We sell add-on heads for gantry CNC machines, and our customers want one that drills, reams, taps and does light milling.
Please design a belt-driven spindle unit with its own servo motor, which bolts to the machine's slide as one piece.

1. It takes standard ER32 collets (ISO 15488) and M40 x 1.5 nuts. With no tool fitted, the mouth must be closed against chips.
2. At the tool: at least 4 N m continuous at 1,800 rpm. Tapping reverses under load, so the tool's angle must follow the motor without slip.
3. The machine's drive gives 220 V and 1 kW. Power and encoder leads plug in separately.
4. Drilling thrust reaches 800 N and side force 400 N, both at the collet mouth. Under 400 N the mouth may move 0.05 mm. Run-out in the collet seat: 0.015 mm at most.
5. The slide has M8 threads in two columns 126 mm apart, four rows at 35 mm pitch. The spindle axis lies 150 mm above the slide, midway between the columns and parallel to them. To clear the way covers, the nut's front must stand at least 110 mm ahead of the first row.
6. Room without a tool: 460 mm long, 160 wide, 235 above the slide. Nothing may reach below the slide's face.
7. One fitter lifts it: 16 kg at most. He will grab whatever carries the connectors, so that must bear the unit's weight.
8. Coolant and chips fly at the nose. No routine greasing.
9. Customers change the belt themselves with hand tools, without disturbing the spindle's alignment.
10. The right side needs a place for a coolant nozzle and a small valve.
11. We expect 200 a year, at no more than 1,300 euros each in parts and labour.

We have CNC mills and lathes, grinders, saws, a laser, a press brake and welding. Regular suppliers do castings, forgings, extrusions, mouldings, heat treatment and coatings, and we buy drive parts from catalogues.

The designer's answer:

**What the tool asks of the drive**

The drive allows 1 kW, and a common 86 mm servo motor of that power gives 4 N m at 2,500 rpm. At one to one, friction would leave less than the 4 N m I need. A reduction of 1.25 gives 4 x 1.25 = 5 N m at 2,000 rpm. I estimate 0.3 N m for belt, bearings and seal, so about 4.7 N m reaches the tool.

Tapping rules out a V-belt, which creeps. I take a toothed HTD 5M belt, 20 mm wide, on 32 and 40 teeth. The large pulley's pitch radius is 40 x 5 / 2π = 31.8 mm, so the belt pulls 5 / 0.0318 = 157 N. I expect such a belt to bear about 360 N, which the supplier must confirm. A 67-tooth belt sets the centres at 77.24 mm.

**Where the motor can go**

The axis is fixed at 150 mm. With the motor above it, the top would be at 150 + 77 + 43 = 270 mm, over the 235 allowed. Beside the spindle, the motor would reach 120 mm from the axis. With the 72 mm of base on the other side that makes 192 mm, over the 160 allowed. Below the axis and pointing backwards, it fits: its plate ends 29 mm above the slide, which leaves room for tensioning screws underneath.

**Holding a long nose**

The way covers push the collet far forward, so side force is the hard load. I could flange the spindle cartridge to an upright plate alone. The mouth is 177 mm ahead of that joint, so 400 N would put 71 N m into a thin web. Instead the cartridge lies in a bored saddle on a solid pedestal, and two M8 screws from below draw it down. The upright behind it carries the drive and backs the cartridge against drilling thrust.

Pedestal and upright are aluminium 6061-T6. The pedestal holds about 0.5 litre of metal, so steel would add 2.6 kg and take the unit from about 14.7 to 17.3 kg, over the limit. The base stays steel: 9 mm thick, ground on both faces, with its screw heads sunk in the underside.

Two 7008 angular contact bearings, 40 x 68 x 15, carry the shaft back to back. Side by side, their load centres would be only about 29 mm apart, and the front one would carry 400 x (84 + 29) / 29 = 1,560 N. I put one at each end of the housing, with 54 mm spacers between. The centres are then about 84 mm apart and the mouth is 84 mm ahead of the front one, so that bearing carries 400 x 168 / 84 = 800 N. To get it that far forward, the housing has a neck that reaches under the nose cap.

The housing is C45 steel. An aluminium one would open by about 68 x 0.000011 x 30 = 0.022 mm more than the bearings over a 30 K rise, and the outer rings would lose their fit. Both seats are one 68 mm bore, ground in one holding. The cap clamps both outer rings against a shoulder at the rear; a lock nut clamps the inner rings. The two spacers are ground to one length, so the pair keeps its preload.

The shaft is 42CrMo4, turned, nitrided and ground on its cone, seats and seal track. At the front bearing the bending moment is 400 x 0.084 = 34 N m, which gives under 6 MPa in the 39.4 mm undercut. Stiffness sets its size, not strength.

**Keeping coolant out**

A ring that turns with the shaft runs 0.3 mm from the cap's bore and stops chips. Coolant that passes falls into a sump with a 3 mm drain on the underside. Behind that sits a 48 x 62 x 8 lip seal, whose second lip keeps the grease in. The track runs at π x 0.048 x 33.3 = 5 m/s, an ordinary speed for nitrile. An O-ring closes the joint between cap and housing. At the rear, a thrust ring runs close in the housing and flings off belt dust.

**A belt that customers can change**

The motor sits on a steel plate that slides on the back of the belt case, 4 mm up to slacken and 1.5 mm down to tighten. Two M4 screws pull it down against a bar under the case, and four M6 screws clamp it. The bar's slots are open, so the tension screws come away with the motor. Only the motor pulley has flanges; the belt comes in round it with the motor, and slides onto the spindle pulley from behind, in sight, once a small cover is off. Through a hole in the case's left side a rod presses the 77 mm span in by 1.2 mm. I start at 10 N, to be proved on the first units.

The connectors sit on a bent bracket above the motor, on two M6 studs. Lifting 150 N at its rear end puts 150 x 63 = 9,500 N mm into the two strips beside its window, together 32 mm wide and 3 mm thick. That is about 190 MPa. Mild steel would leave little margin, so the bracket is S355. A smaller bracket of the same sheet, on the pedestal's right side, takes nozzle and valve.

**Making 200 a year**

Patterns or dies would spread over too few units for the price. Pedestal, upright and case are milled from solid, with inside corners that a cutter can leave. Base, cover, bar and brackets are laser cut. The motor plate is milled, because it needs a spigot seat and thinner ears. Round parts are turned, and ground where a close fit, a seal or a clamping face needs it. Frame parts are powder coated with their joint faces masked. Motor, pulleys, belt, bearings, seal, lock nut, collet, collet nut, connectors and screws are bought.

**Putting it together**

The cartridge is built first: bearings, spacers, thrust ring and lock nut on the shaft, then the housing over them, O-ring, cap with its seal, labyrinth ring and pulley. Pedestal and upright are screwed down on the base before they are tied to each other, so both feet seat. The cartridge goes into the saddle, is drawn down and is then screwed to the upright. Case, motor and belt follow, then cover, connector bracket, earth wire, leads and side bracket. Last come the collet nut and a plug whose 32 mm disc closes the mouth.

**Check against the brief**

1. ER32 seat and M40 x 1.5 thread, mouth closed: met.
2. Speed: met, 2,000 rpm. Torque: 5 N m before losses, about 4.7 expected; to be tested. No slip: toothed belt and keys tie the shaft to the motor, but 157 N is only the steady pull. The peak on reversing must be worked out from the motor's peak torque, and the belt tension or the drive's torque limit set so that no tooth jumps. The collet's grip on a tap is to be tested.
3. 220 V, 1 kW, two connectors: met.
4. Movement under 400 N: I estimate 0.03 mm; to be tested. Run-out: to be tested; P4 bearings and a ground cone serve it. Thrust of 800 N: not shown yet; bearing life and the bending of the upright's 6 mm web have to be calculated.
5. Slide threads: met, eight 9 mm holes in two columns 126 mm apart, four rows at 35 mm pitch. Axis: met, 9 + 141 = 150 mm. Nut ahead of the first row: met, 122 mm.
6. Room: met, 416 x 144 x 210 mm with the plug in, and nothing below the slide's face.
7. Mass: met, about 14.7 kg when the pieces are added up. Lifting: under a steady, centred pull the strips beside the bracket's window see 190 MPa of the 355 they can bear. A jerk or a grab at one corner is still to be calculated, and the strips widened if they would yield; the bracket's front leg and studs are to be tested.
8. Coolant: to be tested. Greasing: none planned, the bearings are greased for life.
9. Belt change: met with hand tools; bracket, cover and motor come off, and the cartridge stays bolted down.
10. Nozzle and valve: place met, a shelf with an 11 mm hole and a 48 x 39.5 mm apron with seven small ones; the holes must be matched to the nozzle and valve chosen.
11. Price: not costed; parts and labour must be priced against the 1,300 euros before release. Plate and bar stock, catalogue drive parts and only two precision bearings serve it.

I accept some weak spots. The overhang is as long as the bearing spread, so the nose will never be as stiff as a short one. The connector bracket has to come off before the belt cover. One base bolt lies under the side bracket with 36 mm above its head; it takes an L-key, or the bracket comes off.

design.py (build123d, millimetres) builds the pieces and their assembly, and ends with product, the parts list, where each made piece names the folder of its shop programs. Its other words: bodies: what moves as one, the first standing still; joins: how the copies of a body hold; joints: a tree, each at 0 in the pose drawn; after: joints that move first; holds_by: the pair that keeps a setting, or hand, or load; flexible: thin and springy; stops: copies that meet at the end of a range; couples: gears, screws, belts and cables; order: each copy with the way it comes from, and how far; show: about six seconds of the product at work; stands: false if it is held, hung or bolted down; mounted: what a wall, door or bench holds; comes_out: pulls right out; part_of: the larger machine; in_place: wound, tied or threaded where it sits; yearly: how many are made in a year; spec: the ratings, loads, sizes and flows of such a product; harnesses: wires and cables with their ends, holds and runs, cut to length. Part 1 of 2:

FILE: design.py
"""Belt-driven ER32 spindle unit with a 1 kW servo motor: 2,000 rpm and 5 N m, less friction, at the collet."""
from math import asin, cos, pi, radians, sin, tan

from build123d import *


# Fits and fasteners
SLIP, SNUG, TIGHT, PRESS = 0.03, 0.01, 0.01, 0.02  # off a sliding shaft; h6 under a pulley; m6 dowel; off a dowel's hole
EDGE, LEAD_IN = 0.5, 1.5  # chamfer, and its length where a seal or bearing passes
PITCH = {4: 0.7, 5: 0.8, 6: 1, 8: 1.25}
CLEAR = {4: 4.5, 5: 5.5, 6: 6.6, 8: 9}
HEAD = {4: (7, 3, 2.5), 5: (8.5, 4, 3), 6: (10, 5, 4), 8: (13, 6, 5)}  # ISO 4762 head, its key, the key of low heads
WASHER, SPRING_WASHER = {4: (4.3, 9, 0.8), 6: (6.4, 12, 1.6)}, (4.1, 7.6, 0.9)  # ISO 7089, DIN 127
SET_SCREW_L = 6
SUNK_HEAD = 2.24  # ISO 10642, in diameters
FINE, RELIEF_W, RELIEF_DEEP = 1.5, 3, 1.2  # fine threads and their reliefs

# Stations: y runs from the base's front edge toward the motor
AXIS_Z, MOUTH_Y, PAD_Y = 150, -98, 77

# Belt drive, HTD 5M, 1.25 to 1
BELT_PITCH, BELT_W, BELT_TEETH, MOTOR_TEETH, SPINDLE_TEETH, CENTRES = 5, 20, 67, 32, 40, 77.24  # it pulls 157 N and bears 360
BELT_BACK, BELT_LAND = 1.17, 0.57
BELT_TOOTH = [(0.58, 1.94), (1.07, 1.61), (1.44, 0.97), (1.8, 0)]
GROOVE_DEEP, GROOVE_TOP, GROOVE_FLOOR, GROOVE_R = 2.16, 3.25, 3.05, 1.48
RIM_D, RIM_T, PULLEY_L, HUB_SCREW = 56, 1.5, BELT_W + 2, 5
KEYS = {16: (5, 3, 2.3), 22: (6, 3.5, 2.8)}  # DIN 6885: width, depth in shaft, depth in hub
KEY_L, MOTOR_KEY_L = 18, 28
MOTOR_Z = AXIS_Z - CENTRES

# Base
BASE_W, BASE_L, BASE_T, BASE_R = 144, 128, 9, 3
BOLT_D, BOLT_SPAN, BOLT_STEP = CLEAR[8], 126, 35  # the heads pass the upright and the motor plate
FOOT_BORE, FOOT_SINK = 11.5, 4

# Upright and belt case; outlines are right halves of (x, height above the axis, radius)
PAD_T, UPRIGHT_T, CASE_T = 12, 18, 17
TOP, SHOULDER, WAIST, LEDGE, SKIRT, FOOT = 60, 30, -44, -90, -126, BASE_T - AXIS_Z
WIDE, NARROW, PAD_WIDE, PAD_NARROW, CASE_NARROW, INSIDE_R = 65, 62, 60, 56, 56, 4.5
CROWN = [(24, TOP - 2.5, INSIDE_R), (26.5, TOP, 1)]
HEAD_HALF = CROWN + [(32, TOP, 3), (WIDE, SHOULDER, 6), (WIDE, WAIST + 8, 3), (NARROW, WAIST, INSIDE_R)]
FOOT_HALF = [(PAD_NARROW - 4, SKIRT - 4, INSIDE_R), (PAD_NARROW - 4, FOOT, 1)]
UPRIGHT_HALF = HEAD_HALF + [(NARROW, SKIRT, 1), (PAD_NARROW, SKIRT, INSIDE_R)] + FOOT_HALF
PAD_HALF = CROWN + [(29, TOP, 2), (PAD_WIDE, 26, 6), (PAD_WIDE, -22, 6), (PAD_NARROW, -28, 10), (PAD_NARROW, SKIRT, 3)] + FOOT_HALF
CASE_HALF = HEAD_HALF + [(NARROW, LEDGE, 1), (CASE_NARROW, LEDGE, INSIDE_R), (CASE_NARROW, SKIRT, 1)]
CASE_Y = PAD_Y + UPRIGHT_T
PLATE_Y = CASE_Y + CASE_T
TIE_X, TIE_UP, CLAMP_SPAN = 50, 12, 66
CASE_SCREWS = [(x, TIE_UP) for x in (-TIE_X, TIE_X)]
CLAMP_SCREWS = [(x, s * CLAMP_SPAN / 2 - CENTRES) for x in (-TIE_X, TIE_X) for s in (-1, 1)]
RECESS_L, WEB_T, WEB_BORE, POCKET_W = 2, 6, 65, 88
CAVITY_W, PULLEY_GAP = 72, RIM_D + 4
GAUGE_UP, GAUGE_DEEP = -28, 12  # through this hole 10 N press a taut belt in by 1.2
SLACKEN, TIGHTEN = 4, 1.5  # the motor's travel up and down

# Pedestal
PED_W, PED_L, PED_H, PED_R, PED_STEP_L, PED_STEP_H = 75, 69, 114, 8, 11, 101
SADDLE_SCREWS, SADDLE_BORE, SADDLE_SINK = [(0, 26), (0, 44)], 15, 35.5
PED_SCREWS = [(x, 46) for x in (-31.5, 31.5)]
PED_FEET = [(x, y) for x in (-22, 22) for y in (22, 64)]
UPRIGHT_FEET = [(x, PAD_Y + UPRIGHT_T / 2) for x in (-42, 0, 42)]
DOWELS = [(x, 43) for x in (-27, 27)]
DOWEL_D, DOWEL_L, DOWEL_HOLE, DOWEL_SLOT, DOWEL_DEEP, M6_DEEP = 6, 16, 6.02, 8, 10, 13.5

# Bearings and seal: bore, outside, width. The pair stands back to back, one at each end of the housing
BEARING, LOCK_NUT, SEAL = (40, 68, 15), (35, 52, 12), (48, 62, 8)
BEARING_Y, SPACER_L, THRUST_T, LOCK_FACE, LOCK_SCREW_AT = -14, 54, 5, 47, 7
SHOULDER_BORE, SPACER_PLAY, MAZE = 60, 0.05, 0.3
SPACER, OUTER_SPACER = (BEARING[0] + SPACER_PLAY, 48, SPACER_L), (SHOULDER_BORE, BEARING[1] - SPACER_PLAY, SPACER_L)
THRUST_RING = (SPACER[0], SHOULDER_BORE - 2 * MAZE, THRUST_T)
SPACER_Y = BEARING_Y + BEARING[2]
REAR_Y = SPACER_Y + SPACER_L
THRUST_Y = REAR_Y + BEARING[2]
LOCK_Y = THRUST_Y + THRUST_T

# Cartridge housing, nose cap and labyrinth ring
HOUSING_D, HOUSING_L, HOUSING_ROOM = 90, PAD_Y + RECESS_L, 91
TOMMY_D, TOMMY_Y, TOMMY_ANGLE = 5, 66, 15
MOUNT_PCD, MOUNT_DEEP, CAP_DEEP = 78, 12, 6.5
CAP_D, CAP_T, CAP_PCD, CAP_BORE, CAP_SINK, BOSS_D, BOSS_L, BOSS_R = 88, 11, 76, 8.5, 5, 60, 27, 3
SEAM_AT, SEAM_W, SEAM_DEEP = 38.5, 0.8, 0.4
NECK_D, CAP_GAP = 84, 0.8  # the gap lets the cap clamp the outer rings of the narrowest pair
NECK_Y, CAP_Y = BEARING_Y + CAP_GAP, BEARING_Y - CAP_T - BOSS_L
CAP_L = -CAP_Y - CAP_GAP
SEAL_AT, SUMP_D, SUMP_AT, DRAIN_D, DRAIN_AT = 29, 54, 18, 3, 21
CORD, GLAND_W, GLAND_DEEP, GLAND_Y = 1.5, 2, 1.15, -5
RING_L, RING_CONE, RING_GAP = 11.5, 3.5, 0.5
TONGUE_D, TONGUE_L, RING_SCREW_AT = 52, 5.5, 7.5
RING_Y = CAP_Y - RING_GAP - RING_L

# Spindle shaft; the nose is ER32 to ISO 15488, with an M40 x 1.5 thread
ER_D, ER_ANGLE, NOSE_D, NOSE_L = 32, 8, 40, 16
BODY_D, FLATS, FLAT_L, FLAT_ANGLE = 45, 41, 9, 30
TOOL_BORE, TOOL_DEEP, SEAT_D, PULLEY_Y, UNDERCUT_W, UNDERCUT_DEEP = 22, 60, 22, 88, 2, 0.3
BODY_AT = NOSE_L + RELIEF_W
RING_AT, COLLAR_AT, LOCK_AT, SEAT_AT = (y - MOUTH_Y for y in (RING_Y + RING_L + TONGUE_L, BEARING_Y, LOCK_Y - 1, PULLEY_Y))
SHAFT_L, KEY_AT = SEAT_AT + PULLEY_L, SEAT_AT + PULLEY_L / 2
BELT_Y = PULLEY_Y + PULLEY_L / 2

# ER32 collet and nut, and the plug that fills the collet when no tool does
COLLET_D, COLLET_L, COLLET_CONE, COLLET_GROOVE, COLLET_NECK, COLLET_OUT, SEAT_ANGLE = 33, 40, 5.5, 3.6, 29.2, 12.7, 30
COLLET_FACE_R = COLLET_D / 2 - COLLET_CONE * tan(radians(SEAT_ANGLE))
NUT_D, NUT_L, NUT_FACE, NUT_NOSE, NUT_Y = 50, 23, 39, 4.5, MOUTH_Y - COLLET_OUT
SLOTS, SLOT_W, SLOT_DEEP, SLOT_L, SLOT_R = 6, 7, 3.5, 15, 1
SEAT_L, LIP_AT, LIP_T, LIP_D, LIP_OFF, LIP_ROOM = 3.7, 5.8, 2, 32.6, 1.1, 36.4
DISC_D, DISC_T = 32, 3.5
SHANK_D, SHANK_L, SHANK_DEEP = 12, 32, 10

# Servo motor, 86 frame: spigot 80, four holes on 100, shaft 16 x 35
MOTOR_SQ, MOTOR_NOTCH, MOTOR_FLANGE, MOTOR_BODY, MOTOR_L, MOTOR_END, ENCODER_D = 86, 14.5, 8, 141, 180, 21, 68
SPIGOT_D, SPIGOT_L, MOTOR_PCD, MOTOR_SHAFT, MOTOR_SHAFT_L = 80, 3, 100, 16, 35
FLUTE_SPAN, FLUTE_R, FLUTE_DEEP, STATOR_NOTCH, END_NOTCH = 44, 8, 1.5, 12.8, 15.5
PLINTH_W, PLINTH_H, BOX_W, BOX_H = 38, 39, 24, 12
LEAD_X, LEAD_UP, LEAD_AT, LEAD_D = 10, 52, 132, 6.6
EARTH_X, EARTH_AT, EARTH_DEEP = 0, 17.5, 8  # its earth terminal

# Motor plate and tension bar
PLATE_SQ, PLATE_T, EAR_T = 87, 10, 4
MOTOR_Y = PLATE_Y + PLATE_T
EARTH_POINT = (EARTH_X, MOTOR_Y + EARTH_AT, MOTOR_Z + MOTOR_SQ / 2)
BAR_W, BAR_L, BAR_T, BAR_R = 92, 38, 4.76, 2
BAR_Z = AXIS_Z + SKIRT - BAR_T
BAR_SCREWS = [(x, CASE_T / 2) for x in (-37, 37)]
TENSION_SCREWS = [(x, CASE_T + PLATE_T / 2) for x in (-28, 28)]
BAR_DEEP, TENSION_DEEP = 13, 12.5

# Belt cover, which stands on the motor plate's upper edge
COVER_W, COVER_T, COVER_LAP, COVER_DROP = 98, 1.52, 3, CENTRES - PLATE_SQ / 2
COVER_SCREWS, COVER_DEEP = [(x, -10) for x in (-43, 43)], 10

# Connector bracket; a socket is (x, drop below the top, thread, collar, square of small holes)
BRACKET_W, BRACKET_L, BRACKET_T, BRACKET_R, BRACKET_Z, BRACKET_CORNER = 88, 86, 3.04, 3, 195, 4  # thick enough to lift the unit by
FRONT_LEG, REAR_LEG, WINDOW_W, WINDOW_L, WINDOW_AT, PIN_HOLE = 22, 43, 56, 49, 44, 3.2
STANDOFF_L, STANDOFF_X, STANDOFF_DROP = 20, 33, 12.5
BRACKET_Y = PLATE_Y + STANDOFF_L
STANDOFFS = [(x, BRACKET_Z - STANDOFF_DROP - AXIS_Z) for x in (-STANDOFF_X, STANDOFF_X)]
POWER, ENCODER = (-21, 24, 22, 27, 26), (30, 29, 19, 22, 20)
SOCKET_Y, SOCKET_L, COLLAR_T, BOOT_L, SOCKET_PLAY = BRACKET_Y + BRACKET_L - BRACKET_T, 18, 4.5, 17, 0.5
SOCKET_FLAT, STUD_L, STUD_IN = 1, 45, 12  # two flats keep each socket from turning
EARTH_NUT, LUG_T = (4, 7, 3.2), 0.8  # earth stud in the middle of the front leg
LUG_Y, LUG_Z = BRACKET_Y + BRACKET_T + EARTH_NUT[2], BRACKET_Z - STANDOFF_DROP
BIB_W, BIB_L, EYE_D, EYE_SPAN = 60, 60, 4.5, 11  # the leads are tied to a bib below the front leg
POWER_TIE, ENCODER_TIE = (-16, 48, -15), (18, 51, 30)  # x, drop, lean of the lead

# Side bracket; a hole is (from the front edge, above the lower edge, diameter)
SIDE_T, SIDE_R, SIDE_Y, SIDE_Z, SIDE_OUT = BRACKET_T, BRACKET_R, 24, 53, 25.5
SIDE_H, SHELF_H, SHELF_L, APRON_L, APRON_H, SHELF_HOLE = 61, 45.5, 37, 48, 39.5, 11
SIDE_SCREWS, SIDE_DEEP = [(6, 55.5), (29, 55.5)], 10
APRON_HOLES = [(y, z, 4) for y in (11.5, 36.5) for z in (5, 25)] + [(4.5, 33.5, 3), (43.5, 33.5, 3), (24, 5, 3.5)]

UP, DOWN = (Align.CENTER, Align.CENTER, Align.MIN), (Align.CENTER, Align.CENTER, Align.MAX)


def circle_of(pcd, n=6, start=30):
    return [(pcd / 2 * cos(radians(start + 360 * k / n)), pcd / 2 * sin(radians(start + 360 * k / n))) for k in range(n)]


MOUNT_SCREWS = circle_of(MOUNT_PCD, start=0)  # their heads stand clear of the belt


def section(points):
    """Half section of a turned piece, from (radius, z)."""
    return Face(Wire.make_polygon([(r, 0, z) for r, z in points]))


def outline(half):
    """Symmetric outline with rounded corners."""
    corners = [(-x, y, r) for x, y, r in half] + half[::-1]
    with BuildSketch() as sketch:
        Polygon(*[c[:2] for c in corners], align=None)
        for x, y, r in corners:
            fillet(sketch.vertices().sort_by_distance((x, y, 0))[0], r)
    return sketch.face()


def bent(path, t, r, length):
    """Sheet bent along a middle line in the XY plane, and running along z."""
    with BuildPart() as sheet:
        with BuildSketch():
            with BuildLine():
                FilletPolyline(*path, radius=r + t / 2)
            trace(line_width=t)
        extrude(amount=length, dir=(0, 0, 1))
    return sheet.part


def tapped(d, deep):
    """Blind thread along -z, drilled three pitches deeper."""
    Cylinder(d / 2, deep, align=DOWN, mode=Mode.SUBTRACT)
    Cylinder((d - PITCH[d]) / 2, deep + 3 * PITCH[d], align=DOWN, mode=Mode.SUBTRACT)


def facing(way, places):
    return Locations(*[Plane(p, z_dir=way).location for p in places])


def double_d(d):
    with BuildSketch() as shape:
        Circle(d / 2)
        Rectangle(d - 2 * SOCKET_FLAT, d, mode=Mode.INTERSECT)
    return shape.face()


def make_base():
    with BuildPart() as base:
        with BuildSketch():
            with Locations((0, BASE_L / 2)):
                RectangleRounded(BASE_W, BASE_L, BASE_R)
                with GridLocations(BOLT_SPAN, BOLT_STEP, 2, 4):  # M8 cap screws to the machine's slide
                    Circle(BOLT_D / 2, mode=Mode.SUBTRACT)
        extrude(amount=BASE_T)
        with facing((0, 0, -1), PED_FEET + UPRIGHT_FEET):
            CounterBoreHole(CLEAR[6] / 2, FOOT_BORE / 2, FOOT_SINK)
        with Locations(*SADDLE_SCREWS):
            Hole(SADDLE_BORE / 2)
        with Locations(*DOWELS):
            Hole((DOWEL_D - PRESS) / 2)
    return base.part


def make_pedestal():
    with BuildPart() as pedestal:
        Box(PED_W, PED_L, PED_H, align=(Align.CENTER, Align.MAX, Align.MIN))
        fillet(pedestal.edges().filter_by(Axis.Z).group_by(Axis.Y)[0], PED_R)
        with facing((0, 1, 0), [(0, 0, AXIS_Z - BASE_T)]):  # H7 saddle that carries the cartridge
            Hole(HOUSING_D / 2)
        with facing((0, -1, 0), [(0, -PED_L, AXIS_Z - BASE_T)]):
            Hole(HOUSING_ROOM / 2, PED_STEP_L)
        with Locations((0, -PED_L, PED_STEP_H)):
            Box(PED_W, 2 * PED_STEP_L, PED_H, align=UP, mode=Mode.SUBTRACT)
        with facing((0, 1, 0), [(x, 0, z) for x, z in PED_SCREWS]):
            tapped(6, M6_DEEP)
        with facing((0, 0, -1), [(x, y - PAD_Y, 0) for x, y in PED_FEET]):
            tapped(6, M6_DEEP)
        with facing((0, 0, -1), [(x, y - PAD_Y, 0) for x, y in SADDLE_SCREWS]):
            CounterBoreHole(CLEAR[8] / 2, SADDLE_BORE / 2, SADDLE_SINK)
        with BuildSketch(Plane((0, -PAD_Y, 0))):  # a hole for one dowel, a slot for the other
            with Locations(DOWELS[0]):
                Circle(DOWEL_HOLE / 2)
            with Locations(DOWELS[1]):
                SlotOverall(DOWEL_SLOT, DOWEL_HOLE)
        extrude(amount=DOWEL_DEEP, mode=Mode.SUBTRACT)
        with facing((1, 0, 0), [(PED_W / 2, SIDE_Y + y - PAD_Y, SIDE_Z + z - BASE_T) for y, z in SIDE_SCREWS]):
            tapped(4, SIDE_DEEP)
    return pedestal.part


def make_upright():
    with BuildPart() as upright:
        extrude(outline(UPRIGHT_HALF), UPRIGHT_T - PAD_T)
        extrude(outline(PAD_HALF), UPRIGHT_T)
        with Locations((0, 0, UPRIGHT_T)):
            CounterBoreHole(WEB_BORE / 2, HOUSING_ROOM / 2, RECESS_L)
        with BuildSketch():
            SlotCenterPoint((0, -CENTRES / 2), (0, 0), POCKET_W)
        extrude(amount=UPRIGHT_T - RECESS_L - WEB_T, mode=Mode.SUBTRACT)
        with Locations(*MOUNT_SCREWS):
            Hole(CLEAR[5] / 2)
        with Locations(*[(x, z + FOOT) for x, z in PED_SCREWS]):
            Hole(CLEAR[6] / 2)
        with Locations(*CASE_SCREWS, *CLAMP_SCREWS):  # M6
            Hole(6 / 2)
        with facing((0, -1, 0), [(x, FOOT, CASE_Y - y) for x, y in UPRIGHT_FEET]):
            tapped(6, M6_DEEP)
    return upright.part


def travel_slot(width):
    """Slot in a piece that travels with the motor, for something fixed."""
    with BuildSketch() as slot:
        SlotCenterPoint((0, (SLACKEN - TIGHTEN) / 2), (0, SLACKEN), width)
    return slot.face()


def make_belt_case():
    with BuildPart() as case:
        extrude(outline(CASE_HALF), CASE_T)
        with BuildSketch():
            SlotCenterPoint((0, -CENTRES / 2), (0, 0), CAVITY_W)
        extrude(amount=CASE_T, mode=Mode.SUBTRACT)
        with Locations(*CASE_SCREWS, *CLAMP_SCREWS):
            Hole(CLEAR[6] / 2)
        with Locations(*STANDOFFS):  # M6
            Hole(6 / 2)
        with facing((0, -1, 0), [(x, SKIRT, CASE_T - y) for x, y in BAR_SCREWS]):
            tapped(5, BAR_DEEP)
        with facing((0, 0, -1), COVER_SCREWS):
            tapped(4, COVER_DEEP)
        with facing((-1, 0, 0), [(-WIDE, GAUGE_UP, CASE_T / 2)]):
            Hole((8 - PITCH[8]) / 2, WIDE)
            tapped(8, GAUGE_DEEP)
    return case.part


def make_belt_cover():
    with BuildPart() as cover:
        with BuildSketch():
            Circle(CAVITY_W / 2 + COVER_LAP)
            split(bisect_by=Plane.ZX)
            RectangleRounded(COVER_W, COVER_DROP, BAR_R, align=(Align.CENTER, Align.MAX))
            with Locations(*COVER_SCREWS):
                SlotCenterToCenter(2 * TIGHTEN, CLEAR[4], rotation=90, mode=Mode.SUBTRACT)
        extrude(amount=COVER_T)
    return cover.part


def make_motor_plate():
    with BuildPart() as plate:
        with BuildSketch():
            RectangleRounded(2 * CASE_NARROW, PLATE_SQ, BAR_R)
            with GridLocations(2 * TIE_X, CLAMP_SPAN, 2, 2):
                add(travel_slot(CLEAR[6]), mode=Mode.SUBTRACT)
        extrude(amount=EAR_T)
        Box(PLATE_SQ, PLATE_SQ, PLATE_T, align=UP)
        with Locations((0, 0, PLATE_T)):  # H7 seat for the motor's spigot
            CounterBoreHole(PULLEY_GAP / 2, SPIGOT_D / 2, SPIGOT_L + EDGE)
        with Locations(*circle_of(MOTOR_PCD, 4, 45)):  # M6
            Hole(6 / 2)
        with facing((0, 1, 0), [(x, PLATE_SQ / 2, y - CASE_T) for x, y in TENSION_SCREWS]):
            tapped(4, TENSION_DEEP)
    return plate.part


def make_tension_bar():
    with BuildPart() as bar:
        with BuildSketch():
            RectangleRounded(BAR_W, BAR_L, BAR_R, align=(Align.CENTER, Align.MIN))
            with Locations(*BAR_SCREWS):
                Circle(CLEAR[5] / 2, mode=Mode.SUBTRACT)
            for x, y in TENSION_SCREWS:  # open slots: the screws come and go with the motor
                SlotCenterPoint((x, BAR_L), (x, y), CLEAR[4], mode=Mode.SUBTRACT)
        extrude(amount=BAR_T)
    return bar.part


def eyes():
    return [Pos(x, -drop) * Rot(0, 0, -lean) * Pos(s * EYE_SPAN / 2, 0) for x, drop, lean in (POWER_TIE, ENCODER_TIE) for s in (-1, 1)]


def make_connector_bracket():
    mid = BRACKET_T / 2
    path = [(mid, -FRONT_LEG), (mid, -mid), (BRACKET_L - mid, -mid), (BRACKET_L - mid, -REAR_LEG)]
    with BuildPart() as bracket:
        add(Plane.YZ.offset(-BRACKET_W / 2) * bent(path, BRACKET_T, BRACKET_R, BRACKET_W))
        fillet(bracket.edges().filter_by(Axis.Y).filter_by_position(Axis.Z, -REAR_LEG - 1, 1 - FRONT_LEG), BRACKET_CORNER)
        with BuildSketch():
            with Locations((0, WINDOW_AT)):
                RectangleRounded(WINDOW_W, WINDOW_L, BRACKET_CORNER)
        extrude(amount=-BRACKET_T, mode=Mode.SUBTRACT)
        with BuildSketch(Plane.XZ):
            with Locations((0, -BIB_L)):
                RectangleRounded(BIB_W, BIB_L - STANDOFF_DROP, BRACKET_CORNER, align=(Align.CENTER, Align.MIN))
            with Locations(*eyes()):
                Circle(EYE_D / 2, mode=Mode.SUBTRACT)
        extrude(amount=-BRACKET_T)
        with facing((0, 1, 0), [(x, 0, -STANDOFF_DROP) for x, _ in STANDOFFS]):
            Hole(CLEAR[6] / 2, BRACKET_T)
        with facing((0, 1, 0), [(0, 0, -STANDOFF_DROP)]):
            Hole(CLEAR[4] / 2, BRACKET_T)
        with BuildSketch(Plane.XZ.offset(-BRACKET_L)):
            for x, drop, thread, _, square in (POWER, ENCODER):
                with Locations((x, -drop)):
                    add(double_d(thread + SOCKET_PLAY))
                    with GridLocations(square, square, 2, 2):
                        Circle(PIN_HOLE / 2)
        extrude(amount=BRACKET_T, mode=Mode.SUBTRACT)
    return bracket.part


def make_side_bracket():
    mid = SIDE_T / 2
    path = [(mid, SIDE_H), (mid, SHELF_H - mid), (SIDE_OUT - mid, SHELF_H - mid), (SIDE_OUT - mid, 0)]
    with BuildPart() as bracket:
        add(Plane.XZ.offset(-SHELF_L) * bent(path, SIDE_T, SIDE_R, SHELF_L))
        with Locations((SIDE_OUT - SIDE_T, 0, 0)):
            Box(SIDE_T, APRON_L, APRON_H, align=Align.MIN)
        for y, z, d in APRON_HOLES:
            with facing((1, 0, 0), [(SIDE_OUT, y, z)]):
                Hole(d / 2, SIDE_T)
        with facing((1, 0, 0), [(0, y, z) for y, z in SIDE_SCREWS]):
            Hole(CLEAR[4] / 2, SIDE_T)
        with Locations((SIDE_OUT / 2, SHELF_L / 2, SHELF_H)):
            Hole(SHELF_HOLE / 2)
    return bracket.part


def housing_profiles(stock=0):
    """Outside and inside from the front, with grinding stock. The neck takes the front bearing forward under the cap."""
    r, neck, seat = HOUSING_D / 2, NECK_D / 2 - SLIP, BEARING[1] / 2
    return ([(neck - EDGE, NECK_Y), (neck, NECK_Y + LEAD_IN), (neck, 0), (r - 1, 0), (r + stock, 1 + stock)],
            [(seat + EDGE / 2, NECK_Y), (seat - stock, NECK_Y + EDGE / 2 + stock), (seat - stock, THRUST_Y - stock), (SHOULDER_BORE / 2, THRUST_Y - stock)])


def make_housing():
    r, (outside, inside) = HOUSING_D / 2, housing_profiles()
    with BuildPart() as housing:  # one H5 bore for both 7008; h6 outside
        revolve(section(outside + [(r, HOUSING_L - EDGE), (r - EDGE, HOUSING_L), (SHOULDER_BORE / 2, HOUSING_L)] + inside[::-1]), Axis.Z)
        with BuildSketch(Plane.XY.offset(GLAND_Y)):
            Circle(r)
            Circle(NECK_D / 2 - GLAND_DEEP, mode=Mode.SUBTRACT)
        extrude(amount=GLAND_W, mode=Mode.SUBTRACT)
        with facing((0, 0, -1), [(x, y, NECK_Y) for x, y in circle_of(CAP_PCD)]):
            tapped(4, CAP_DEEP)
        with Locations(*[(x, y, HOUSING_L) for x, y in MOUNT_SCREWS]):
            tapped(5, MOUNT_DEEP)
        with facing((0, 1, 0), [(x, r, y) for x, y in SADDLE_SCREWS]):  # M8, between the bearings
            Hole(8 / 2, r)
        with Locations(Rot(0, 0, -TOMMY_ANGLE) * Pos(r, 0, TOMMY_Y) * Rot(0, 90, 0)):  # a pin turns the cartridge to meet its screws
            Hole(TOMMY_D / 2, TOMMY_D)
    return housing.part


def cap_inside():
    """From the rear: skirt over the housing's neck, H8 seat for a DIN 3760 seal, drained sump, gap round the shaft."""
    skirt, seat, back = NECK_D / 2, SEAL[1] / 2, BOSS_L + CAP_T
    return [(skirt + EDGE, CAP_L), (skirt, CAP_L - LEAD_IN), (skirt, back), (seat + EDGE, back), (seat, back - LEAD_IN), (seat, SEAL_AT),
            (SUMP_D / 2, SEAL_AT), (SUMP_D / 2, SUMP_AT), (SEAL[0] / 2 + MAZE, SUMP_AT), (SEAL[0] / 2 + MAZE, 0)]


def make_nose_cap():
    r, boss = CAP_D / 2, BOSS_D / 2
    with BuildPart() as cap:
        revolve(section([(boss - EDGE, 0), (boss, EDGE), (boss, BOSS_L), (r - EDGE, BOSS_L), (r, BOSS_L + EDGE), (r, CAP_L - EDGE),
                         (r - EDGE, CAP_L)] + cap_inside()), Axis.Z)
        fillet(cap.edges().filter_by(GeomType.CIRCLE).sort_by_distance((boss, 0, BOSS_L))[0], BOSS_R)
        with BuildSketch(Plane.XY.offset(SEAM_AT)):
            Circle(r)
            Circle(r - SEAM_DEEP, mode=Mode.SUBTRACT)
        extrude(amount=SEAM_W, mode=Mode.SUBTRACT)
        Hole(TONGUE_D / 2 + MAZE, TONGUE_L)
        with facing((0, 0, -1), [(x, y, BOSS_L) for x, y in circle_of(CAP_PCD)]):
            CounterBoreHole(CLEAR[4] / 2, CAP_BORE / 2, CAP_SINK)
        with facing((0, 1, 0), [(0, boss, DRAIN_AT)]):  # drain on the underside
            Hole(DRAIN_D / 2, boss / 2)
    return cap.part


def make_labyrinth_ring():
    r, bore, end = BOSS_D / 2, BODY_D / 2, RING_L + TONGUE_L
    with BuildPart() as ring:
        revolve(section([(bore, 0), (bore + 1, 0), (r, RING_CONE), (r, RING_L), (TONGUE_D / 2, RING_L), (TONGUE_D / 2, end), (bore, end)]), Axis.Z)
        with facing((-1, 0, 0), [(-r, 0, RING_SCREW_AT)]):  # M4
            Hole(4 / 2, r / 2)
    return ring.part


def shaft_profile(stock=0, allowance=0):
    """The shaft's outside from nose to tail, with grinding stock on the seats and an allowance off the threads."""
    nose, lock = (NOSE_D - allowance) / 2, (LOCK_NUT[0] - allowance) / 2
    body, collar, journal, seat = (d / 2 + stock for d in (BODY_D - SLIP, SEAL[0], BEARING[0], SEAT_D - SNUG))  # the journal is js3
    return [(nose - RELIEF_DEEP, 0), (nose, RELIEF_DEEP), (nose, BODY_AT), (body - EDGE, BODY_AT), (body, BODY_AT + 1),
            (body, RING_AT), (SEAL[0] / 2 - EDGE, RING_AT), (collar, RING_AT + LEAD_IN * (1 + stock / EDGE)), (collar, COLLAR_AT + stock),
            (journal, COLLAR_AT + stock), (journal, LOCK_AT - 1), (journal - EDGE, LOCK_AT), (lock, LOCK_AT), (lock, SEAT_AT - RELIEF_DEEP),
            (lock - RELIEF_DEEP, SEAT_AT), (seat, SEAT_AT), (seat, SHAFT_L - 1), (seat - 1, SHAFT_L)]


# Thread reliefs and grinding undercuts: root radius, start, width
SHAFT_GROOVES = [(NOSE_D / 2 - RELIEF_DEEP, NOSE_L, RELIEF_W), (BODY_D / 2 - UNDERCUT_DEEP, RING_AT - UNDERCUT_W, UNDERCUT_W),
                 (BEARING[0] / 2 - UNDERCUT_DEEP, COLLAR_AT, UNDERCUT_W), (LOCK_NUT[0] / 2 - RELIEF_DEEP, LOCK_AT, RELIEF_W),
                 (SEAT_D / 2 - UNDERCUT_DEEP, SEAT_AT, UNDERCUT_W)]
ER_CONE = [(ER_D / 2, 0), (TOOL_BORE / 2, (ER_D - TOOL_BORE) / 2 / tan(radians(ER_ANGLE)))]


def make_spindle_shaft():
    key_w, key_deep, _ = KEYS[SEAT_D]
    with BuildPart() as shaft:
        revolve(section(shaft_profile() + [(0, SHAFT_L), (0, TOOL_DEEP), (TOOL_BORE / 2, TOOL_DEEP)] + ER_CONE[::-1]), Axis.Z)
        for r, z, width in SHAFT_GROOVES:
            revolve(section([(r, z), (BODY_D, z), (BODY_D, z + width), (r, z + width)]), Axis.Z, mode=Mode.SUBTRACT)
        with PolarLocations(FLATS / 2, 2):
            Box(BODY_D, BODY_D, BODY_AT + FLAT_L, align=(Align.MIN, Align.CENTER, Align.MIN), mode=Mode.SUBTRACT)
        with BuildSketch(Plane.YZ.offset(SEAT_D / 2 - key_deep)):
            with Locations((0, KEY_AT)):
                SlotOverall(KEY_L, key_w, rotation=90)
        extrude(amount=key_w, mode=Mode.SUBTRACT)
    return shaft.part


def make_ring(bore, outside, width):
    with BuildPart() as ring:
        Cylinder(outside / 2, width, align=UP)
        Hole(bore / 2)
    return ring.part


def make_spacer():
    return make_ring(*SPACER)


def make_outer_spacer():
    return make_ring(*OUTER_SPACER)  # ground to length with the inner one, so the pair keeps its preload


def make_thrust_ring():
    return make_ring(*THRUST_RING)  # runs close in the housing's shoulder, and flings off belt dust


def make_plug_disc():
    with BuildPart() as disc:
        Cylinder(DISC_D / 2, DISC_T, align=DOWN)
        chamfer(disc.edges().sort_by(Axis.Z)[-1], EDGE)
        CounterSinkHole(CLEAR[4] / 2, SUNK_HEAD * 4 / 2, counter_sink_angle=90)
    return disc.part


def make_plug_shank():
    with BuildPart() as shank:
        Cylinder(SHANK_D / 2, SHANK_L, align=DOWN)
        chamfer(shank.edges().filter_by(GeomType.CIRCLE), EDGE)
        tapped(4, SHANK_DEEP)
    return shank.part


# Bought parts
NUT_OUTSIDE = [(NUT_FACE / 2, 0), (NUT_FACE / 2, 1), (NUT_D / 2, NUT_NOSE), (NUT_D / 2, NUT_L - 1), (NUT_D / 2 - 1, NUT_L)]
NUT_SEAT = [(COLLET_FACE_R + SEAT_L * tan(radians(SEAT_ANGLE)), SEAT_L), (COLLET_FACE_R, 0)]


def make_collet_nut():
    with BuildPart() as nut:
        revolve(section(NUT_OUTSIDE + [(NOSE_D / 2, NUT_L), (NOSE_D / 2, LIP_AT + LIP_T), (0, LIP_AT + LIP_T), (0, LIP_AT),
                                       (LIP_ROOM / 2, LIP_AT), (LIP_ROOM / 2, SEAT_L)] + NUT_SEAT), Axis.Z)
        with Locations((0, 0, LIP_AT + LIP_T)):  # thread relief
            Cylinder(NOSE_D / 2 + UNDERCUT_DEEP, RELIEF_W, align=UP, mode=Mode.SUBTRACT)
        with Locations((LIP_OFF, 0, LIP_AT)):  # the collet's head snaps past the off-centre lip, which draws it out
            Cylinder(LIP_D / 2, LIP_T, align=UP, mode=Mode.SUBTRACT)
        with BuildSketch(*[Plane.YZ.rotated((0, 0, 360 * k / SLOTS)).offset(NUT_D / 2 - SLOT_DEEP) for k in range(SLOTS)]):
            RectangleRounded(SLOT_W, 2 * SLOT_L, SLOT_R)  # square flanks for the spanner
        extrude(amount=SLOT_DEEP, mode=Mode.SUBTRACT)
    return nut.part


def make_collet():
    neck_end, slope = COLLET_CONE + COLLET_GROOVE, tan(radians(ER_ANGLE))
    with BuildPart() as collet:
        revolve(section([(SHANK_D / 2, 0), (COLLET_FACE_R, 0), (COLLET_D / 2, COLLET_CONE), (COLLET_NECK / 2, COLLET_CONE), (COLLET_NECK / 2, neck_end),
                         *[(ER_D / 2 - (z - COLLET_OUT) * slope, z) for z in (neck_end, COLLET_L)], (SHANK_D / 2, COLLET_L)]), Axis.Z)
        for k in range(6):  # slit from each end in turn
            with Locations((0, 0, 5 * (-1) ** k)):
                Box(2 * COLLET_D, 0.6, COLLET_L, rotation=(0, 0, 30 * k + 15), align=UP, mode=Mode.SUBTRACT)
    return collet.part


def make_motor():
    with BuildPart() as motor:
        Box(MOTOR_SQ, MOTOR_SQ, MOTOR_BODY, align=DOWN)
        chamfer(motor.edges().filter_by(Axis.Z), 4)
        for start, end, high in ((MOTOR_FLANGE, MOTOR_BODY, STATOR_NOTCH), (MOTOR_FLANGE, MOTOR_END, END_NOTCH),
                                 (MOTOR_BODY - MOTOR_END, MOTOR_BODY, END_NOTCH)):
            with BuildSketch(Plane.XY.offset(-start)):  # corners, cut back further on the end brackets
                with GridLocations(MOTOR_SQ, MOTOR_SQ, 2, 2):
                    RectangleRounded(2 * MOTOR_NOTCH, 2 * high, 4)
            extrude(amount=start - end, mode=Mode.SUBTRACT)
        with BuildSketch(Plane.XY.offset(-MOTOR_END)):  # flutes along the stator
            with GridLocations(FLUTE_SPAN, MOTOR_SQ + 2 * (FLUTE_R - FLUTE_DEEP), 2, 2):
                Circle(FLUTE_R)
        extrude(amount=2 * MOTOR_END - MOTOR_BODY, mode=Mode.SUBTRACT)
        with BuildSketch(Plane.XY.offset(-MOTOR_BODY)):  # encoder cap, plinth and lead box
            Circle(ENCODER_D / 2)
            Rectangle(PLINTH_W, PLINTH_H, align=(Align.CENTER, Align.MIN))
            with Locations((0, PLINTH_H + BOX_H / 2)):
                Trapezoid(BOX_W, BOX_H, 75)
        extrude(amount=MOTOR_BODY - MOTOR_L)
        for x in (-LEAD_X, LEAD_X):  # moulded outlets of the leads
            with BuildLine():
                FilletPolyline((x, LEAD_UP, -LEAD_AT), (x, LEAD_UP, -MOTOR_BODY), (x * 0.8, PLINTH_H - 1, -MOTOR_BODY - 2 * BOX_H), radius=15)
            with BuildSketch(Plane((x, LEAD_UP, -LEAD_AT))):
                Circle(LEAD_D / 2)
            sweep()
        Cylinder((SPIGOT_D - SLIP) / 2, SPIGOT_L, align=UP)
        with Locations(*circle_of(MOTOR_PCD, 4, 45)):
            Hole(CLEAR[6] / 2, MOTOR_FLANGE)
        Hole(MOTOR_SHAFT / 2 + 0.1, MOTOR_BODY)
        with facing((0, 1, 0), [(EARTH_X, MOTOR_SQ / 2, -EARTH_AT)]):
            tapped(4, EARTH_DEEP)
    return motor.part


def make_motor_shaft():
    key_w, key_deep, _ = KEYS[MOTOR_SHAFT]
    with BuildPart() as shaft:
        with Locations((0, 0, MOTOR_SHAFT_L)):
            Cylinder(MOTOR_SHAFT / 2, MOTOR_SHAFT_L + MOTOR_BODY - 1, align=DOWN)
        with BuildSketch(Plane.YZ.offset(MOTOR_SHAFT / 2 - key_deep)):
            with Locations((0, MOTOR_SHAFT_L - MOTOR_KEY_L / 2 - 1)):
                SlotOverall(MOTOR_KEY_L, key_w, rotation=90)
        extrude(amount=key_w)
    return shaft.part


def pitch_radius(teeth):
    return teeth * BELT_PITCH / (2 * pi)


def make_pulley(teeth, bore, first_groove, flanged):
    r, (key_w, _, key_deep) = pitch_radius(teeth) - BELT_LAND, KEYS[bore]
    with BuildSketch() as groove:
        Polygon((0.3, GROOVE_TOP / 2), (-GROOVE_DEEP, GROOVE_FLOOR / 2), (-GROOVE_DEEP, -GROOVE_FLOOR / 2), (0.3, -GROOVE_TOP / 2), align=None)
        fillet(groove.vertices().sort_by(Axis.X)[:2], GROOVE_R)
    with BuildPart() as pulley:
        with BuildSketch():
            Circle(r)
            with PolarLocations(r, teeth, first_groove):
                add(groove.sketch, mode=Mode.SUBTRACT)
        extrude(amount=PULLEY_L / 2, both=True)
        if flanged:
            with Locations(*[(0, 0, s * (PULLEY_L + RIM_T) / 2) for s in (-1, 1)]):
                Cylinder(RIM_D / 2, RIM_T)
        Hole(bore / 2)
        Box(bore / 2 + key_deep, key_w, 2 * PULLEY_L, align=(Align.MIN, Align.CENTER, Align.CENTER), mode=Mode.SUBTRACT)
        for x, y in ((1, 0), (0, 1)):
            with facing((x, y, 0), [(x * r, y * r)]):
                Hole(HUB_SCREW / 2, r)
    return pulley.part


def hub_screws(bore):
    """One bears on the key, the other on the shaft."""
    key_w, key_deep, _ = KEYS[bore]
    return [Rot(0, 0, a) * Pos(bore / 2 + proud + SET_SCREW_L, 0, 0) * Rot(0, 90, 0) for a, proud in ((0, key_w - key_deep), (90, 0))]


R_SPINDLE, R_MOTOR = pitch_radius(SPINDLE_TEETH), pitch_radius(MOTOR_TEETH)
LEAN = asin((R_SPINDLE - R_MOTOR) / CENTRES)


def belt_point(s, h):
    """The point s along the belt from its top, and h outside the pitch line, on the right half."""
    wrap, run = R_SPINDLE * (pi / 2 + LEAN), CENTRES * cos(LEAN)
    if s < wrap + run:
        a, on = min(s, wrap) / R_SPINDLE, max(s - wrap, 0)
        return (R_SPINDLE + h) * sin(a) + on * cos(a), (R_SPINDLE + h) * cos(a) - on * sin(a)
    a = pi / 2 + LEAN + (s - wrap - run) / R_MOTOR
    return (R_MOTOR + h) * sin(a), (R_MOTOR + h) * cos(a) - CENTRES


def make_belt():
    tooth = [(-u, deep) for u, deep in BELT_TOOTH[::-1]] + BELT_TOOTH
    right = [belt_point(k * BELT_PITCH + u, -BELT_LAND - deep) for k in range(BELT_TEETH) for u, deep in tooth if 0 < k + u / BELT_PITCH < BELT_TEETH / 2]
    with BuildPart() as belt:
        with BuildSketch():
            with BuildLine():
                upper = CenterArc((0, 0), R_SPINDLE + BELT_BACK, -LEAN * 180 / pi, 180 + LEAN * 360 / pi)
                lower = CenterArc((0, -CENTRES), R_MOTOR + BELT_BACK, 180 + LEAN * 180 / pi, 180 - LEAN * 360 / pi)
                Line(upper @ 1, lower @ 0)
                Line(lower @ 1, upper @ 0)
            make_face()
            Polygon(*[(-x, y) for x, y in right], *right[::-1], align=None, mode=Mode.SUBTRACT)
        extrude(amount=BELT_W / 2, both=True)
    return belt.part


def make_bearing():
    """Inner ring with balls and cage, and outer ring with its back on z = 0."""
    bore, outside, width = BEARING
    mean, ball = (bore + outside) / 4, 8.12
    with BuildPart() as inner:
        with BuildSketch(Plane.XZ):
            Polygon((bore / 2, 0), (mean - 0.3 * ball, 0), (mean - 0.3 * ball, width), (bore / 2, width), align=None)
            with Locations((mean, width / 2)):
                Rectangle(0.24 * ball, 0.86 * width)
        revolve(axis=Axis.Z)
        chamfer(inner.edges().filter_by(GeomType.CIRCLE).group_by(SortBy.RADIUS)[0], 1)
        with Locations(*[(x, y, width / 2) for x, y in circle_of(2 * mean, 17, 0)]):
            Sphere(ball / 2)
    back, front = mean + 0.2 * ball, mean + 0.47 * ball
    with BuildPart() as outer:
        with BuildSketch(Plane.XZ):
            Polygon((back, 0), (outside / 2, 0), (outside / 2, width), (front, width), (front, width / 2), (back, width / 2), align=None)
            with Locations((mean, width / 2)):
                Circle(0.52 * ball, mode=Mode.SUBTRACT)
        revolve(axis=Axis.Z)
        chamfer(outer.edges().filter_by(GeomType.CIRCLE).group_by(SortBy.RADIUS)[-1], 1)
    return inner.part, outer.part


def make_lock_nut():
    with BuildPart() as nut:
        Cylinder(LOCK_NUT[1] / 2, LOCK_NUT[2], align=UP)
        chamfer(nut.edges().sort_by(Axis.Z)[0], (LOCK_NUT[1] - LOCK_FACE) / 2)
        Hole(LOCK_NUT[0] / 2)
        with PolarLocations(LOCK_NUT[1] / 2, 3):
            Box(4, 5, LOCK_NUT[2], align=UP, mode=Mode.SUBTRACT)
        with Locations((0, 0, LOCK_SCREW_AT)), PolarLocations(LOCK_NUT[1] / 2, 3, 60):  # locking screws, a little sunk
            Cylinder(6 / 2, 2, rotation=(0, 90, 0), mode=Mode.SUBTRACT)
    return nut.part


def make_seal():
    """The sprung lip, toward +z, faces the coolant; the second lip keeps the grease in."""
    lip, r, w = SEAL[0] / 2, SEAL[1] / 2, SEAL[2]
    with BuildPart() as seal:
        revolve(section([(lip, 0), (r, 0), (r, w), (r - 2, w), (r - 2, 2), (lip + 3, 2), (lip + 3, w - 0.5), (lip + 2, w - 0.5),
                         (lip - 0.2, w - 2), (lip + 1.5, 1.5), (lip, 0.5)]), Axis.Z)
    return seal.part


def make_o_ring():
    with BuildPart() as ring:
        Torus(NECK_D / 2 - GLAND_DEEP + CORD / 2, CORD / 2)
    return ring.part


def make_key():
    with BuildPart() as key:
        with BuildSketch():
            SlotOverall(KEY_L, KEYS[SEAT_D][0])
        extrude(amount=KEYS[SEAT_D][0])
        chamfer(key.faces().filter_by(Plane.XY).edges(), 0.3)
    return key.part


def make_socket(thread, collar):
    with BuildPart() as socket:
        Cylinder(collar / 2, COLLAR_T, align=DOWN)
        extrude(double_d(thread), SOCKET_L)
        with Locations((0, 0, SOCKET_L)):
            Hole(thread / 2 - SOCKET_FLAT - 1, 12)
        with PolarLocations(thread / 5, 4, 45):
            Cylinder(0.75, SOCKET_L - 3, align=UP)
    return socket.part


def make_boot(collar):
    with BuildPart() as boot:
        Cylinder(collar / 2 - 1, BOOT_L - 3, align=UP)
        fillet(boot.edges().sort_by(Axis.Z)[-1], collar / 2 - 5)
        Cylinder(4.5, BOOT_L, align=UP)
    return boot.part


def make_hex_nut(d, flats, high):
    with BuildPart() as nut:
        with BuildSketch():
            RegularPolygon(flats / 2, 6, major_radius=False)
            Circle(d / 2, mode=Mode.SUBTRACT)
        extrude(amount=high)
        Cone(0.48 * flats + 1.73 * high, 0.48 * flats, high, align=UP, mode=Mode.INTERSECT)
    return nut.part


def make_screw(d, length, head="cap"):
    key = {"cap": HEAD[d][1], "hex": HEAD[d][0], "set": d / 2}.get(head, HEAD[d][2])
    with BuildPart() as screw:
        Cylinder(d / 2, length, align=DOWN)
        chamfer(screw.edges().sort_by(Axis.Z)[0], 0.6 * PITCH[d])
        if head == "cap":
            Cylinder(HEAD[d][0] / 2, d, align=UP)
            chamfer(screw.edges().sort_by(Axis.Z)[-1], d / 10)
        if head == "button":
            Cylinder(1.75 * d / 2, 0.55 * d, align=UP)
            fillet(screw.edges().sort_by(Axis.Z)[-1], 0.47 * d)
        if head == "sunk":
            Cone(d / 2, SUNK_HEAD * d / 2, (SUNK_HEAD - 1) * d / 2, align=DOWN)
        with BuildSketch(screw.faces().sort_by(Axis.Z)[-1]):
            RegularPolygon(key / 2, 6, major_radius=False)
        if head == "hex":
            extrude(amount=0.7 * d)
        else:
            extrude(amount=-d / 2, mode=Mode.SUBTRACT)
    return screw.part


def make_dowel():
    with BuildPart() as dowel:
        Cylinder((DOWEL_D + TIGHT) / 2, DOWEL_L, align=UP)
        chamfer(dowel.edges().filter_by(GeomType.CIRCLE), EDGE)
    return dowel.part


def rearward(y, x=0, up=0, turn=0):
    """A place beside the spindle's axis, with z toward the motor."""
    return Pos(x, y, AXIS_Z + up) * Rot(-90, 0, -turn)


def forward(y, x=0, up=0, turn=0):
    """The same with z toward the nose."""
    return Pos(x, y, AXIS_Z + up) * Rot(90, 0, turn)

if __name__ == "__main__":
    bearing_inner, bearing_outer = make_bearing()
    on_shaft, on_nut, on_ring, on_pulley = (rearward(y, turn=FLAT_ANGLE) for y in (MOUTH_Y, NUT_Y, RING_Y, BELT_Y))
    on_motor = forward(MOTOR_Y, 0, -CENTRES)
    on_motor_pulley = forward(BELT_Y, 0, -CENTRES)
    on_earth, on_stud = Pos(EARTH_POINT) * Pos(0, 0, LUG_T), rearward(LUG_Y + LUG_T, 0, LUG_Z - AXIS_Z)
    on_power, on_encoder = (rearward(SOCKET_Y, s[0], BRACKET_Z - s[1] - AXIS_Z) for s in (POWER, ENCODER))
    boot, below = Pos(0, 0, -COLLAR_T) * Rot(180, 0, 0), Rot(180, 0, 0)
    side = [Pos(PED_W / 2 + SIDE_T, SIDE_Y + y, SIDE_Z + z) * Rot(0, 90, 0) for y, z in SIDE_SCREWS]
    assembly = Compound(children=[
        Location() * make_base(),  # Base-1
        Pos(0, PAD_Y, BASE_T) * make_pedestal(),  # Pedestal-1
        forward(CASE_Y) * make_upright(),  # Upright-1
        forward(PLATE_Y) * make_belt_case(),  # Belt case-1
        forward(PLATE_Y + COVER_T) * make_belt_cover(),  # Belt cover-1
        rearward(PLATE_Y, 0, -CENTRES) * make_motor_plate(),  # Motor plate-1
        Pos(0, CASE_Y, BAR_Z) * make_tension_bar(),  # Tension bar-1
        Pos(0, BRACKET_Y, BRACKET_Z) * make_connector_bracket(),  # Connector bracket-1
        Pos(PED_W / 2, SIDE_Y, SIDE_Z) * make_side_bracket(),  # Side bracket-1
        rearward(0) * make_housing(),  # Housing-1
        rearward(CAP_Y) * make_nose_cap(),  # Nose cap-1
        on_ring * make_labyrinth_ring(),  # Labyrinth ring-1
        on_shaft * make_spindle_shaft(),  # Spindle shaft-1
        rearward(SPACER_Y) * make_spacer(),  # Spacer-1
        rearward(SPACER_Y) * make_outer_spacer(),  # Outer spacer-1
        rearward(THRUST_Y) * make_thrust_ring(),  # Thrust ring-1
        on_nut * make_collet_nut(),  # Collet nut-1
        on_nut * make_collet(),  # Collet-1
        forward(NUT_Y - DISC_T) * make_plug_disc(),  # Plug disc-1
        forward(NUT_Y) * make_plug_shank(),  # Plug shank-1
        forward(NUT_Y - DISC_T) * make_screw(4, 12, "sunk"),  # Plug screw-1
        forward(SPACER_Y) * bearing_inner,  # Front bearing inner-1
        forward(SPACER_Y) * bearing_outer,  # Front bearing outer-1
        rearward(REAR_Y) * bearing_inner,  # Rear bearing inner-1
        rearward(REAR_Y) * bearing_outer,  # Rear bearing outer-1
        rearward(LOCK_Y) * make_lock_nut(),  # Lock nut-1
        forward(CAP_Y + SEAL_AT + SEAL[2]) * make_seal(),  # Lip seal-1
        rearward(GLAND_Y + GLAND_W / 2) * make_o_ring(),  # O-ring-1
        on_shaft * Pos(SEAT_D / 2 - KEYS[SEAT_D][1], 0, KEY_AT) * Rot(0, 90, 0) * make_key(),  # Key-1
        on_pulley * make_pulley(SPINDLE_TEETH, SEAT_D, FLAT_ANGLE - 90, flanged=False),  # Spindle pulley-1
        on_motor_pulley * make_pulley(MOTOR_TEETH, MOTOR_SHAFT, 180 / MOTOR_TEETH, flanged=True),  # Motor pulley-1
        *[on_pulley * p * make_screw(HUB_SCREW, SET_SCREW_L, "set") for p in hub_screws(SEAT_D)],  # Hub screw
        *[on_motor_pulley * p * make_screw(HUB_SCREW, SET_SCREW_L, "set") for p in hub_screws(MOTOR_SHAFT)],  # Hub screw
        forward(BELT_Y) * make_belt(),  # Belt-1
        on_motor * make_motor(),  # Servo motor-1
        on_motor * make_motor_shaft(),  # Motor shaft-1
        on_power * make_socket(*POWER[2:4]),  # Power socket-1
        on_power * boot * make_boot(POWER[3]),  # Power boot-1
        on_power * Pos(0, 0, BRACKET_T) * make_hex_nut(POWER[2], 26, 2.5),  # Power socket nut-1
        on_encoder * make_socket(*ENCODER[2:4]),  # Encoder socket-1
        on_encoder * boot * make_boot(ENCODER[3]),  # Encoder boot-1
        on_encoder * Pos(0, 0, BRACKET_T) * make_hex_nut(ENCODER[2], 22, 2.5),  # Encoder socket nut-1
        *[Pos(x, y, BASE_T - DOWEL_L / 2) * make_dowel() for x, y in DOWELS],  # Dowel
        *[Pos(x, y, FOOT_SINK) * below * make_screw(6, 16, "button") for x, y in PED_FEET + UPRIGHT_FEET],  # Base screw
        *[rearward(HOUSING_L + WEB_T, x, z + FOOT) * make_screw(6, 20) for x, z in PED_SCREWS],  # Pedestal screw
        *[Pos(x, y, BASE_T + SADDLE_SINK) * below * make_screw(8, 70) for x, y in SADDLE_SCREWS],  # Saddle screw
        *[rearward(HOUSING_L + WEB_T, *p) * make_screw(5, 16) for p in MOUNT_SCREWS],  # Cartridge screw
        *[forward(CAP_Y + BOSS_L + CAP_SINK, *p) * make_screw(4, 12) for p in circle_of(CAP_PCD)],  # Cap screw
        on_ring * Pos((SLIP - BODY_D) / 2 - SET_SCREW_L, 0, RING_SCREW_AT) * Rot(0, -90, 0) * make_screw(4, SET_SCREW_L, "set"),  # Ring screw-1
        Pos(-WIDE, CASE_Y + CASE_T / 2, AXIS_Z + GAUGE_UP) * Rot(0, -90, 0) * make_screw(8, 10, "button"),  # Gauge screw-1
        *[rearward(PLATE_Y + COVER_T, *p) * make_screw(4, 10, "button") for p in COVER_SCREWS],  # Cover screw
        *[rearward(PLATE_Y, *p) * make_screw(6, 30) for p in CASE_SCREWS],  # Case screw
        *[rearward(PLATE_Y + EAR_T, *p) * make_ring(*WASHER[6]) for p in CLAMP_SCREWS],  # Clamp washer
        *[rearward(PLATE_Y + EAR_T + WASHER[6][2], *p) * make_screw(6, 35, "button") for p in CLAMP_SCREWS],  # Clamp screw
        *[rearward(MOTOR_Y + MOTOR_FLANGE, x, z - CENTRES) * make_screw(6, 16) for x, z in circle_of(MOTOR_PCD, 4, 45)],  # Motor screw
        *[Pos(x, CASE_Y + y, BAR_Z) * below * make_screw(5, 16) for x, y in BAR_SCREWS],  # Bar screw
        *[Pos(x, CASE_Y + y, BAR_Z) * below * make_screw(4, 20, "hex") for x, y in TENSION_SCREWS],  # Tension screw
        *[Pos(x, CASE_Y + y, MOTOR_Z - PLATE_SQ / 2) * below * make_hex_nut(4, 7, 2) for x, y in TENSION_SCREWS],  # Jam nut
        *[rearward(PLATE_Y, *p) * make_ring(*WASHER[6][:2], STANDOFF_L) for p in STANDOFFS],  # Standoff
        *[rearward(PLATE_Y - STUD_IN + STUD_L, *p) * make_screw(6, STUD_L, "set") for p in STANDOFFS],  # Bracket stud
        *[rearward(BRACKET_Y + BRACKET_T, *p) * make_hex_nut(6, 10, 5.2) for p in STANDOFFS],  # Bracket nut
        forward(BRACKET_Y, 0, LUG_Z - AXIS_Z) * make_screw(4, 16, "hex"),  # Earth stud-1
        *[on_stud * Pos(0, 0, z) * make_hex_nut(*EARTH_NUT) for z in (-LUG_T - EARTH_NUT[2], SPRING_WASHER[2])],  # Earth nut
        *[p * make_ring(*SPRING_WASHER) for p in (on_stud, on_earth)],  # Earth washer
        on_earth * Pos(0, 0, SPRING_WASHER[2]) * make_screw(4, 8, "hex"),  # Earth screw-1
        *[p * make_ring(*WASHER[4]) for p in side],  # Side washer
        *[p * Pos(0, 0, WASHER[4][2]) * make_screw(4, 12) for p in side],  # Side screw
    ])


def made(name, material, finish, *threads):
    return {name: {"folder": name.lower().replace(" ", "_"), "material": material, "finish": finish, **({"threads": threads} if threads else {})}}


def unit(name, material, finish, grams, *threads):
    return {"bought": name, "material": material, "finish": finish, "grams": grams, **({"threads": threads} if threads else {})}


def thread(male, d, pitch, start, end):
    return {"male": male, "d": d, "pitch": pitch, "from": [0, 0, start], "to": [0, 0, end]}


def edge_thread(x, y, z, deep):
    return {"male": False, "d": 4, "pitch": PITCH[4], "from": [x, y, z], "to": [x, y - deep, z]}


def hub_threads(teeth, bore):
    root = pitch_radius(teeth) - BELT_LAND - GROOVE_DEEP
    return [{"male": False, "d": HUB_SCREW, "pitch": PITCH[HUB_SCREW], "from": [x * (bore / 2 + KEYS[bore][2]), y * bore / 2, 0],
             "to": [x * root, y * root, 0]} for x, y in ((1, 0), (0, 1))]


def copies(name, n):
    return [f"{name}-{k + 1}" for k in range(n)]


def put(way, travel, *names):
    return {"put": names, "from": way, "travel": travel}


def group(name, first, *steps):
    return {"group": name, "steps": [{"put": first}, *steps]}


def lead(name, x, tie, socket, plug, kind, d, way, cores):
    """A lead from the motor's outlet at x to its tie on the bib, and back to its socket, whose boot grips it."""
    return {"name": name, "after": f"{name} socket nut-1", "runs": [["motor", *way, "socket"]],
            "holds": {"tie": {"tie": "Connector bracket-1", "at": [tie[0], BRACKET_Y + BRACKET_T + d / 2, BRACKET_Z - tie[1]],
                              "along": [sin(radians(tie[2])), 0, cos(radians(tie[2]))]}},
            "ends": {"motor": {"on": "Servo motor-1", "by": "mould", "at": [x, MOTOR_Y + LEAD_AT, MOTOR_Z + LEAD_UP], "out": FRONT},
                     "socket": {"on": f"{name} socket-1", "drawn": f"{name} boot-1", "by": plug, "out": FRONT,
                                "at": [socket[0], SOCKET_Y - COLLAR_T - BOOT_L, BRACKET_Z - socket[1]]}},
            "cables": [{"kind": kind, "d": d, "from": "motor", "to": "socket",
                        "cores": [[net, str(k), str(k), colour, amps] for k, (net, colour, amps) in enumerate(cores, 1)]}]}


ALUMINIUM, MILD, ALLOY, BLACK = "aluminium 6061-T6", "mild steel S235", "alloy steel 42CrMo4", "#2e2e2e paint"
SHEET = "structural steel S355"  # the cold-forming grade S355MC
FRONT, REAR, ABOVE, BELOW, RIGHT, LEFT = [0, -1, 0], [0, 1, 0], [0, 0, 1], [0, 0, -1], [1, 0, 0], [-1, 0, 0]
KEY_WAY = [cos(radians(FLAT_ANGLE)), 0, sin(radians(FLAT_ANGLE))]
MOTOR = "AC servo motor 86 flange, 220 V, 1 kW, 2500 rpm, 4 N m, with encoder"  # the machine's servo drive fuses it and trips on overload
SPINDLE_BEARING = "angular contact bearing 7008, 40 x 68 x 15, 15 deg, P4"  # a matched pair, 300 N preload, a quarter full of grease
POWER_SOCKET, ENCODER_SOCKET = "round panel connector, 4 pins, 500 V, 20 A, with boot", "round panel connector, 5 pins, 60 V, with boot"
